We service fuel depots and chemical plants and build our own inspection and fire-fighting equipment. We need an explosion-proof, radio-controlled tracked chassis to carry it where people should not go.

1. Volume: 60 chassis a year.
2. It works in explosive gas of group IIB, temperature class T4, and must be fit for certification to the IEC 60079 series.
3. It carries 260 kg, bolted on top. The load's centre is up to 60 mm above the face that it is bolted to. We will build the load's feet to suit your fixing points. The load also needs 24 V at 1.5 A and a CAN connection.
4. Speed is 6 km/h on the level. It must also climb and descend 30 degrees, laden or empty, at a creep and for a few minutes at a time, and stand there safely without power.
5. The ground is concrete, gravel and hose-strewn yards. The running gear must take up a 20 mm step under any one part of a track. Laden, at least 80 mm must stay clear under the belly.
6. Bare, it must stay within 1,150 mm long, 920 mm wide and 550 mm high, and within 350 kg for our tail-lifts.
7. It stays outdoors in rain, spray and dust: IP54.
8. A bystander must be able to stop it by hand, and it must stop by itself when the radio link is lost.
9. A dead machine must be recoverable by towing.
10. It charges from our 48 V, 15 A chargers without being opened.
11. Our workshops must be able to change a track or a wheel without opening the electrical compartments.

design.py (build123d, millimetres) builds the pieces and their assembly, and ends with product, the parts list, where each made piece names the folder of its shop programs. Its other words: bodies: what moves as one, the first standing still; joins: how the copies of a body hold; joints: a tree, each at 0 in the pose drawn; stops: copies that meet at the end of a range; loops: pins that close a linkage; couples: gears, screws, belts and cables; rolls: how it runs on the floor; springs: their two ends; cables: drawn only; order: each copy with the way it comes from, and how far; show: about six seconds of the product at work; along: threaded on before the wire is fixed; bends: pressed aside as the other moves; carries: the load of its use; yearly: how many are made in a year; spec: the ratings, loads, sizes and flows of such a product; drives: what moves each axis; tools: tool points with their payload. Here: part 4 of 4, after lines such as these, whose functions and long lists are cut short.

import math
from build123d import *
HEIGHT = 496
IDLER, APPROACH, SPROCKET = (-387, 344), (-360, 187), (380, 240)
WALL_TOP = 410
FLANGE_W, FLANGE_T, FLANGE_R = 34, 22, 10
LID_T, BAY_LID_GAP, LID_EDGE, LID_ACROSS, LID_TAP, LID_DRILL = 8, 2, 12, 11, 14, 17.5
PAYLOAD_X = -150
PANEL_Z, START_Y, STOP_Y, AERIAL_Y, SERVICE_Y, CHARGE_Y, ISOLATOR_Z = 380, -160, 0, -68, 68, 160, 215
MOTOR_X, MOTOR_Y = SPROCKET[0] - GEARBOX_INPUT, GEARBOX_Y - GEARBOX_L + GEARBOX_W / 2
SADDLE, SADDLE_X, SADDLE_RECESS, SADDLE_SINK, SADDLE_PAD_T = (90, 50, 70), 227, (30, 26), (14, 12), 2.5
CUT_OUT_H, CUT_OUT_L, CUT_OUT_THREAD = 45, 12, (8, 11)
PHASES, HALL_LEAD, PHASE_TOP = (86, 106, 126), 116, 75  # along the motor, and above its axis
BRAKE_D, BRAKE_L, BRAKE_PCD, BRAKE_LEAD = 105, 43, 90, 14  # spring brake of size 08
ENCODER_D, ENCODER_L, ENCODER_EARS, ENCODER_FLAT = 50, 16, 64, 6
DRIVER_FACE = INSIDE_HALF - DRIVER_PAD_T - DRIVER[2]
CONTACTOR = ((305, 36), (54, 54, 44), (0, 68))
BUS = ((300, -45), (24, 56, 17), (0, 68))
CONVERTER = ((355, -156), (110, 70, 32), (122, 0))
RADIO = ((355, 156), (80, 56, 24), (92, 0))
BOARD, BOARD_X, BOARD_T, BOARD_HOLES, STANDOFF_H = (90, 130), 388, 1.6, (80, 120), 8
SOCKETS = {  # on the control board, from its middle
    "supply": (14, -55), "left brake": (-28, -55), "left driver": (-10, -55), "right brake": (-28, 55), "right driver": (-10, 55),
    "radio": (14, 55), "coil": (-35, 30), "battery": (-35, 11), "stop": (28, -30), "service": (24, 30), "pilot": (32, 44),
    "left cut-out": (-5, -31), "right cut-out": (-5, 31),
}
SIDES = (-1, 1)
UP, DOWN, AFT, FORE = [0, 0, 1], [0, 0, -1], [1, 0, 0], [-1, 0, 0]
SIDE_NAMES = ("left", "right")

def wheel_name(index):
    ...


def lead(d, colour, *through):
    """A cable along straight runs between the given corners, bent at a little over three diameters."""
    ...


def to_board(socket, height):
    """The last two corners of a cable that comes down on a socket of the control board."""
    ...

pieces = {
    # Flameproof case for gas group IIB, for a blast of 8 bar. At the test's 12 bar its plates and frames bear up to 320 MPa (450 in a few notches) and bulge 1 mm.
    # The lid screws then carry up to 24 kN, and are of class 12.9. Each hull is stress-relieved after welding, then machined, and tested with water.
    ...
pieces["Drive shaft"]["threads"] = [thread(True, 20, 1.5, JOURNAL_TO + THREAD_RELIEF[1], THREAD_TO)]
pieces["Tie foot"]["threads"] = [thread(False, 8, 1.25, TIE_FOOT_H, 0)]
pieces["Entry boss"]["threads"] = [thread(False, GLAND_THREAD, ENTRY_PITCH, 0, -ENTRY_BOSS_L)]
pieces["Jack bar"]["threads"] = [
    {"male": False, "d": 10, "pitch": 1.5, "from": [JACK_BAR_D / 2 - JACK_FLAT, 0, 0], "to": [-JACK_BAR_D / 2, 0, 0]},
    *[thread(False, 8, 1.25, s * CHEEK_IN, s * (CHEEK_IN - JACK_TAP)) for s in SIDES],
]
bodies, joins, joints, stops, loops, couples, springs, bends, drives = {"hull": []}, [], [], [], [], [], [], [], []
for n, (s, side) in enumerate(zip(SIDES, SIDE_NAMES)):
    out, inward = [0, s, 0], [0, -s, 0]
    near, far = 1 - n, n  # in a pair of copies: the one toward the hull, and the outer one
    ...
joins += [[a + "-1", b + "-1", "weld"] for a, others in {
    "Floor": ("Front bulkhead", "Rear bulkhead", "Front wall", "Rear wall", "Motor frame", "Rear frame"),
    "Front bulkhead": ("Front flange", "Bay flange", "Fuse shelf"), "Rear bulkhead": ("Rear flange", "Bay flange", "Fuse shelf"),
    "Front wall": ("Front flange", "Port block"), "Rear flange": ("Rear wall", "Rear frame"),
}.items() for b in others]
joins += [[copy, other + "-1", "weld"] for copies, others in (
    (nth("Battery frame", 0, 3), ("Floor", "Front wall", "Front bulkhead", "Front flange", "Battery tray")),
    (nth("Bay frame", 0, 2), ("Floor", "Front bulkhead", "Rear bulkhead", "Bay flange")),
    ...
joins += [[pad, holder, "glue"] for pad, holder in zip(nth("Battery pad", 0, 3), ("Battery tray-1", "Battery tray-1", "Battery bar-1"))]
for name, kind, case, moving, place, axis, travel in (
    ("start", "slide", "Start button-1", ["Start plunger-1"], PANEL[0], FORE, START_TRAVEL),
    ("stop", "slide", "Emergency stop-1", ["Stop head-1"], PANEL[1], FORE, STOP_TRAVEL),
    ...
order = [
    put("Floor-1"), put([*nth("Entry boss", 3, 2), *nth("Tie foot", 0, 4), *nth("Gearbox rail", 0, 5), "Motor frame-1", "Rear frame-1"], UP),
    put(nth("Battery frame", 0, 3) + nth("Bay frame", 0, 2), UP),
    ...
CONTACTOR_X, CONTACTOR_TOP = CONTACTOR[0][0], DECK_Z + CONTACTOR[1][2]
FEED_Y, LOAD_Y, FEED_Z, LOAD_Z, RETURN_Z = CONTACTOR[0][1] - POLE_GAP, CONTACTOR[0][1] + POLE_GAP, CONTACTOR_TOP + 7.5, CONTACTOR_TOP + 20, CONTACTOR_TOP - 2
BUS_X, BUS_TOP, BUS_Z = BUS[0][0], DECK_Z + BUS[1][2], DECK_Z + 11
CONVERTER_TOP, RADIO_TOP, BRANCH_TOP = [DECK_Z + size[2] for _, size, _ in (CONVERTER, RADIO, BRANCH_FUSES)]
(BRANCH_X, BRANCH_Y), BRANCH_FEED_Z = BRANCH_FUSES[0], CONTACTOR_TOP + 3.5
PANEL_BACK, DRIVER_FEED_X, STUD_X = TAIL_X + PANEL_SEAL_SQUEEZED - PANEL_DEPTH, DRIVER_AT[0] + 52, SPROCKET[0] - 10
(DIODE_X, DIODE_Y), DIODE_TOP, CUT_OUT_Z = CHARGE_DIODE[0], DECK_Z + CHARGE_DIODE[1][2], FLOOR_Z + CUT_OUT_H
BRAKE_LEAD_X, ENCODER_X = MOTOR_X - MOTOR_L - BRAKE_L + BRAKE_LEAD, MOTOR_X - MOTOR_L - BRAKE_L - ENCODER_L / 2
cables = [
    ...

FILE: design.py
    lead(3, "black", (BUS_X + 8, BUS[0][1] - BUS[1][1] / 2, BUS_Z), (BUS_X + 8, CONVERTER[0][1] + CONVERTER[1][1] / 2, BUS_Z)),
    lead(5, "grey", (BOARD_X + SOCKETS["supply"][0], -135, CONVERTER_TOP), (BOARD_X + SOCKETS["supply"][0], -135, 386), *to_board("supply", 386)),
    lead(4, "red", (PANEL_BACK, CHARGE_Y - 4, PANEL_Z), (DIODE_X + 8, CHARGE_Y - 4, PANEL_Z), (DIODE_X + 8, DIODE_Y + 9, PANEL_Z), (DIODE_X + 8, DIODE_Y + 9, DIODE_TOP)),
    lead(4, "red", (DIODE_X - 8, DIODE_Y + 3, DIODE_TOP), (DIODE_X - 8, DIODE_Y + 3, 360), (BRANCH_X + 2, DIODE_Y + 3, 360), (BRANCH_X + 2, DIODE_Y + 3, BRANCH_TOP)),
    lead(4, "black", (PANEL_BACK, CHARGE_Y + 4, PANEL_Z), (328, CHARGE_Y + 4, PANEL_Z), (328, -40, PANEL_Z), (328, -40, BUS_Z), (BUS_X + BUS[1][0] / 2, -40, BUS_Z)),
    lead(3, "grey", (PANEL_BACK, CHARGE_Y, PANEL_Z - 5), (BOARD_X + SOCKETS["pilot"][0], CHARGE_Y, PANEL_Z - 5), *to_board("pilot", PANEL_Z - 5)),
    lead(4, "yellow", (PANEL_BACK, STOP_Y, PANEL_Z), (BOARD_X + SOCKETS["stop"][0], STOP_Y, PANEL_Z), *to_board("stop", PANEL_Z)),
    lead(5, "grey", (PANEL_BACK, SERVICE_Y, PANEL_Z), (BOARD_X + SOCKETS["service"][0], SERVICE_Y, PANEL_Z), *to_board("service", PANEL_Z)),
    lead(3, "grey", (CONTACTOR_X + CONTACTOR[1][0] / 2, SOCKETS["coil"][1], 360), *to_board("coil", 360)),
    lead(3, "grey", (RADIO[0][0] + 30, RADIO[0][1] - 12, RADIO_TOP), (RADIO[0][0] + 30, RADIO[0][1] - 12, 366), *to_board("radio", 366)),
    lead(3, "black", (PANEL_BACK, AERIAL_Y, PANEL_Z), (429, AERIAL_Y, PANEL_Z), (429, AERIAL_Y, 358), (429, 134, 358), (370, 134, 358), (370, 134, RADIO_TOP)),
]
for s, side in zip(SIDES, SIDE_NAMES):
    front, y, lane = s * DRIVER_FACE, s * MOTOR_Y, SOCKETS[f"{side} cut-out"][1]
    cables += [
        lead(8, "red", (CONTACTOR_X - 8, LOAD_Y + 5 * s, LOAD_Z), (DRIVER_FEED_X, LOAD_Y + 5 * s, LOAD_Z), (DRIVER_FEED_X, front, LOAD_Z)),
        lead(8, "black", (BUS_X - 4, -55 + 8 * s, BUS_TOP), (BUS_X - 4, -55 + 8 * s, RETURN_Z), (DRIVER_FEED_X, -55 + 8 * s, RETURN_Z), (DRIVER_FEED_X, front, RETURN_Z)),
        *[lead(d, colour, (MOTOR_X - z, y, SPROCKET[1] + PHASE_TOP), (MOTOR_X - z, y, 345), (MOTOR_X - z, front, 345))
          for z, d, colour in zip((*PHASES, HALL_LEAD), (7, 7, 7, 5), ("yellow", "green", "blue", "grey"))],
        lead(5, "grey", (ENCODER_X, y, SPROCKET[1] + ENCODER_D / 2 + 6), (ENCODER_X, y, 345), (143, y, 345), (143, front, 345)),
        lead(4, "grey", (BRAKE_LEAD_X, y, SPROCKET[1] + BRAKE_D / 2 + 6), (BRAKE_LEAD_X, y, 325), (BRAKE_LEAD_X, s * 55, 325), (BRAKE_LEAD_X, s * 55, 422), *to_board(f"{side} brake", 422)),
        lead(4, "violet", (160, front, 370), (160, s * 85, 370), (160, s * 85, 405), (BOARD_X - 10, s * 85, 405), *to_board(f"{side} driver", 405)),
        lead(4, "yellow", (SADDLE_X, y - s * (SADDLE[1] / 2 + CUT_OUT_L), CUT_OUT_Z), (SADDLE_X, lane, CUT_OUT_Z), (260, lane, CUT_OUT_Z), (260, lane, 412), *to_board(f"{side} cut-out", 412)),
    ]

product = {
    "name": "Explosion-proof tracked crawler chassis",
    "yearly": 60,
    "pieces": pieces,
    "bodies": bodies,
    "joins": joins,
    "joints": joints,
    "stops": stops,
    "loops": loops,
    "couples": couples,
    "springs": springs,
    "bends": bends,
    "drives": drives,
    # The payload stands on feet, bolted to the eight M12 of both high lids, with its centre at PAYLOAD_X and 60 above them at most.
    # So laden it tips back on 33 degrees (empty on 31), and takes 30 at a creep; it goes down more than 20 in reverse.
    "tools": [{"on": "Front lid-1", "at": [PAYLOAD_X, 0, WALL_TOP + FLANGE_T + LID_T], "payload_kg": 260}],
    "carries": [{"on": ["Front lid-1", "Rear lid-1"], "newtons": 2550}],
    "rolls": {"along": FORE, "wheels": [["left middle wheel outer", wheel_name(6)], ["right middle wheel outer", wheel_name(21)]], "driven_by": "left middle wheel outer"},
    "cables": cables,
    "order": order,
    "show": [
        {"move": {"left rocker": 2.5, "right rocker": 2.5}, "seconds": 0.7},
        {"move": {"left rocker": 0, "right rocker": 0, "left middle arm": 12, "right middle arm": 12}, "seconds": 0.7},
        {"move": {"left middle arm": 0, "right middle arm": 0, "left rear arm": 16, "right rear arm": 16}, "seconds": 0.7},
        {"move": {"left rear arm": 0, "right rear arm": 0}, "seconds": 0.5},
        {"move": {"left drive": 360, "right drive": 360}, "seconds": 2},
        {"move": {"left drive": 0, "right drive": 0}, "seconds": 2},
    ],
    "spec": {"size": [1031, 824, HEIGHT], "grams": 286000, "volts": 48, "watts": 4000, "ip": 54},
}
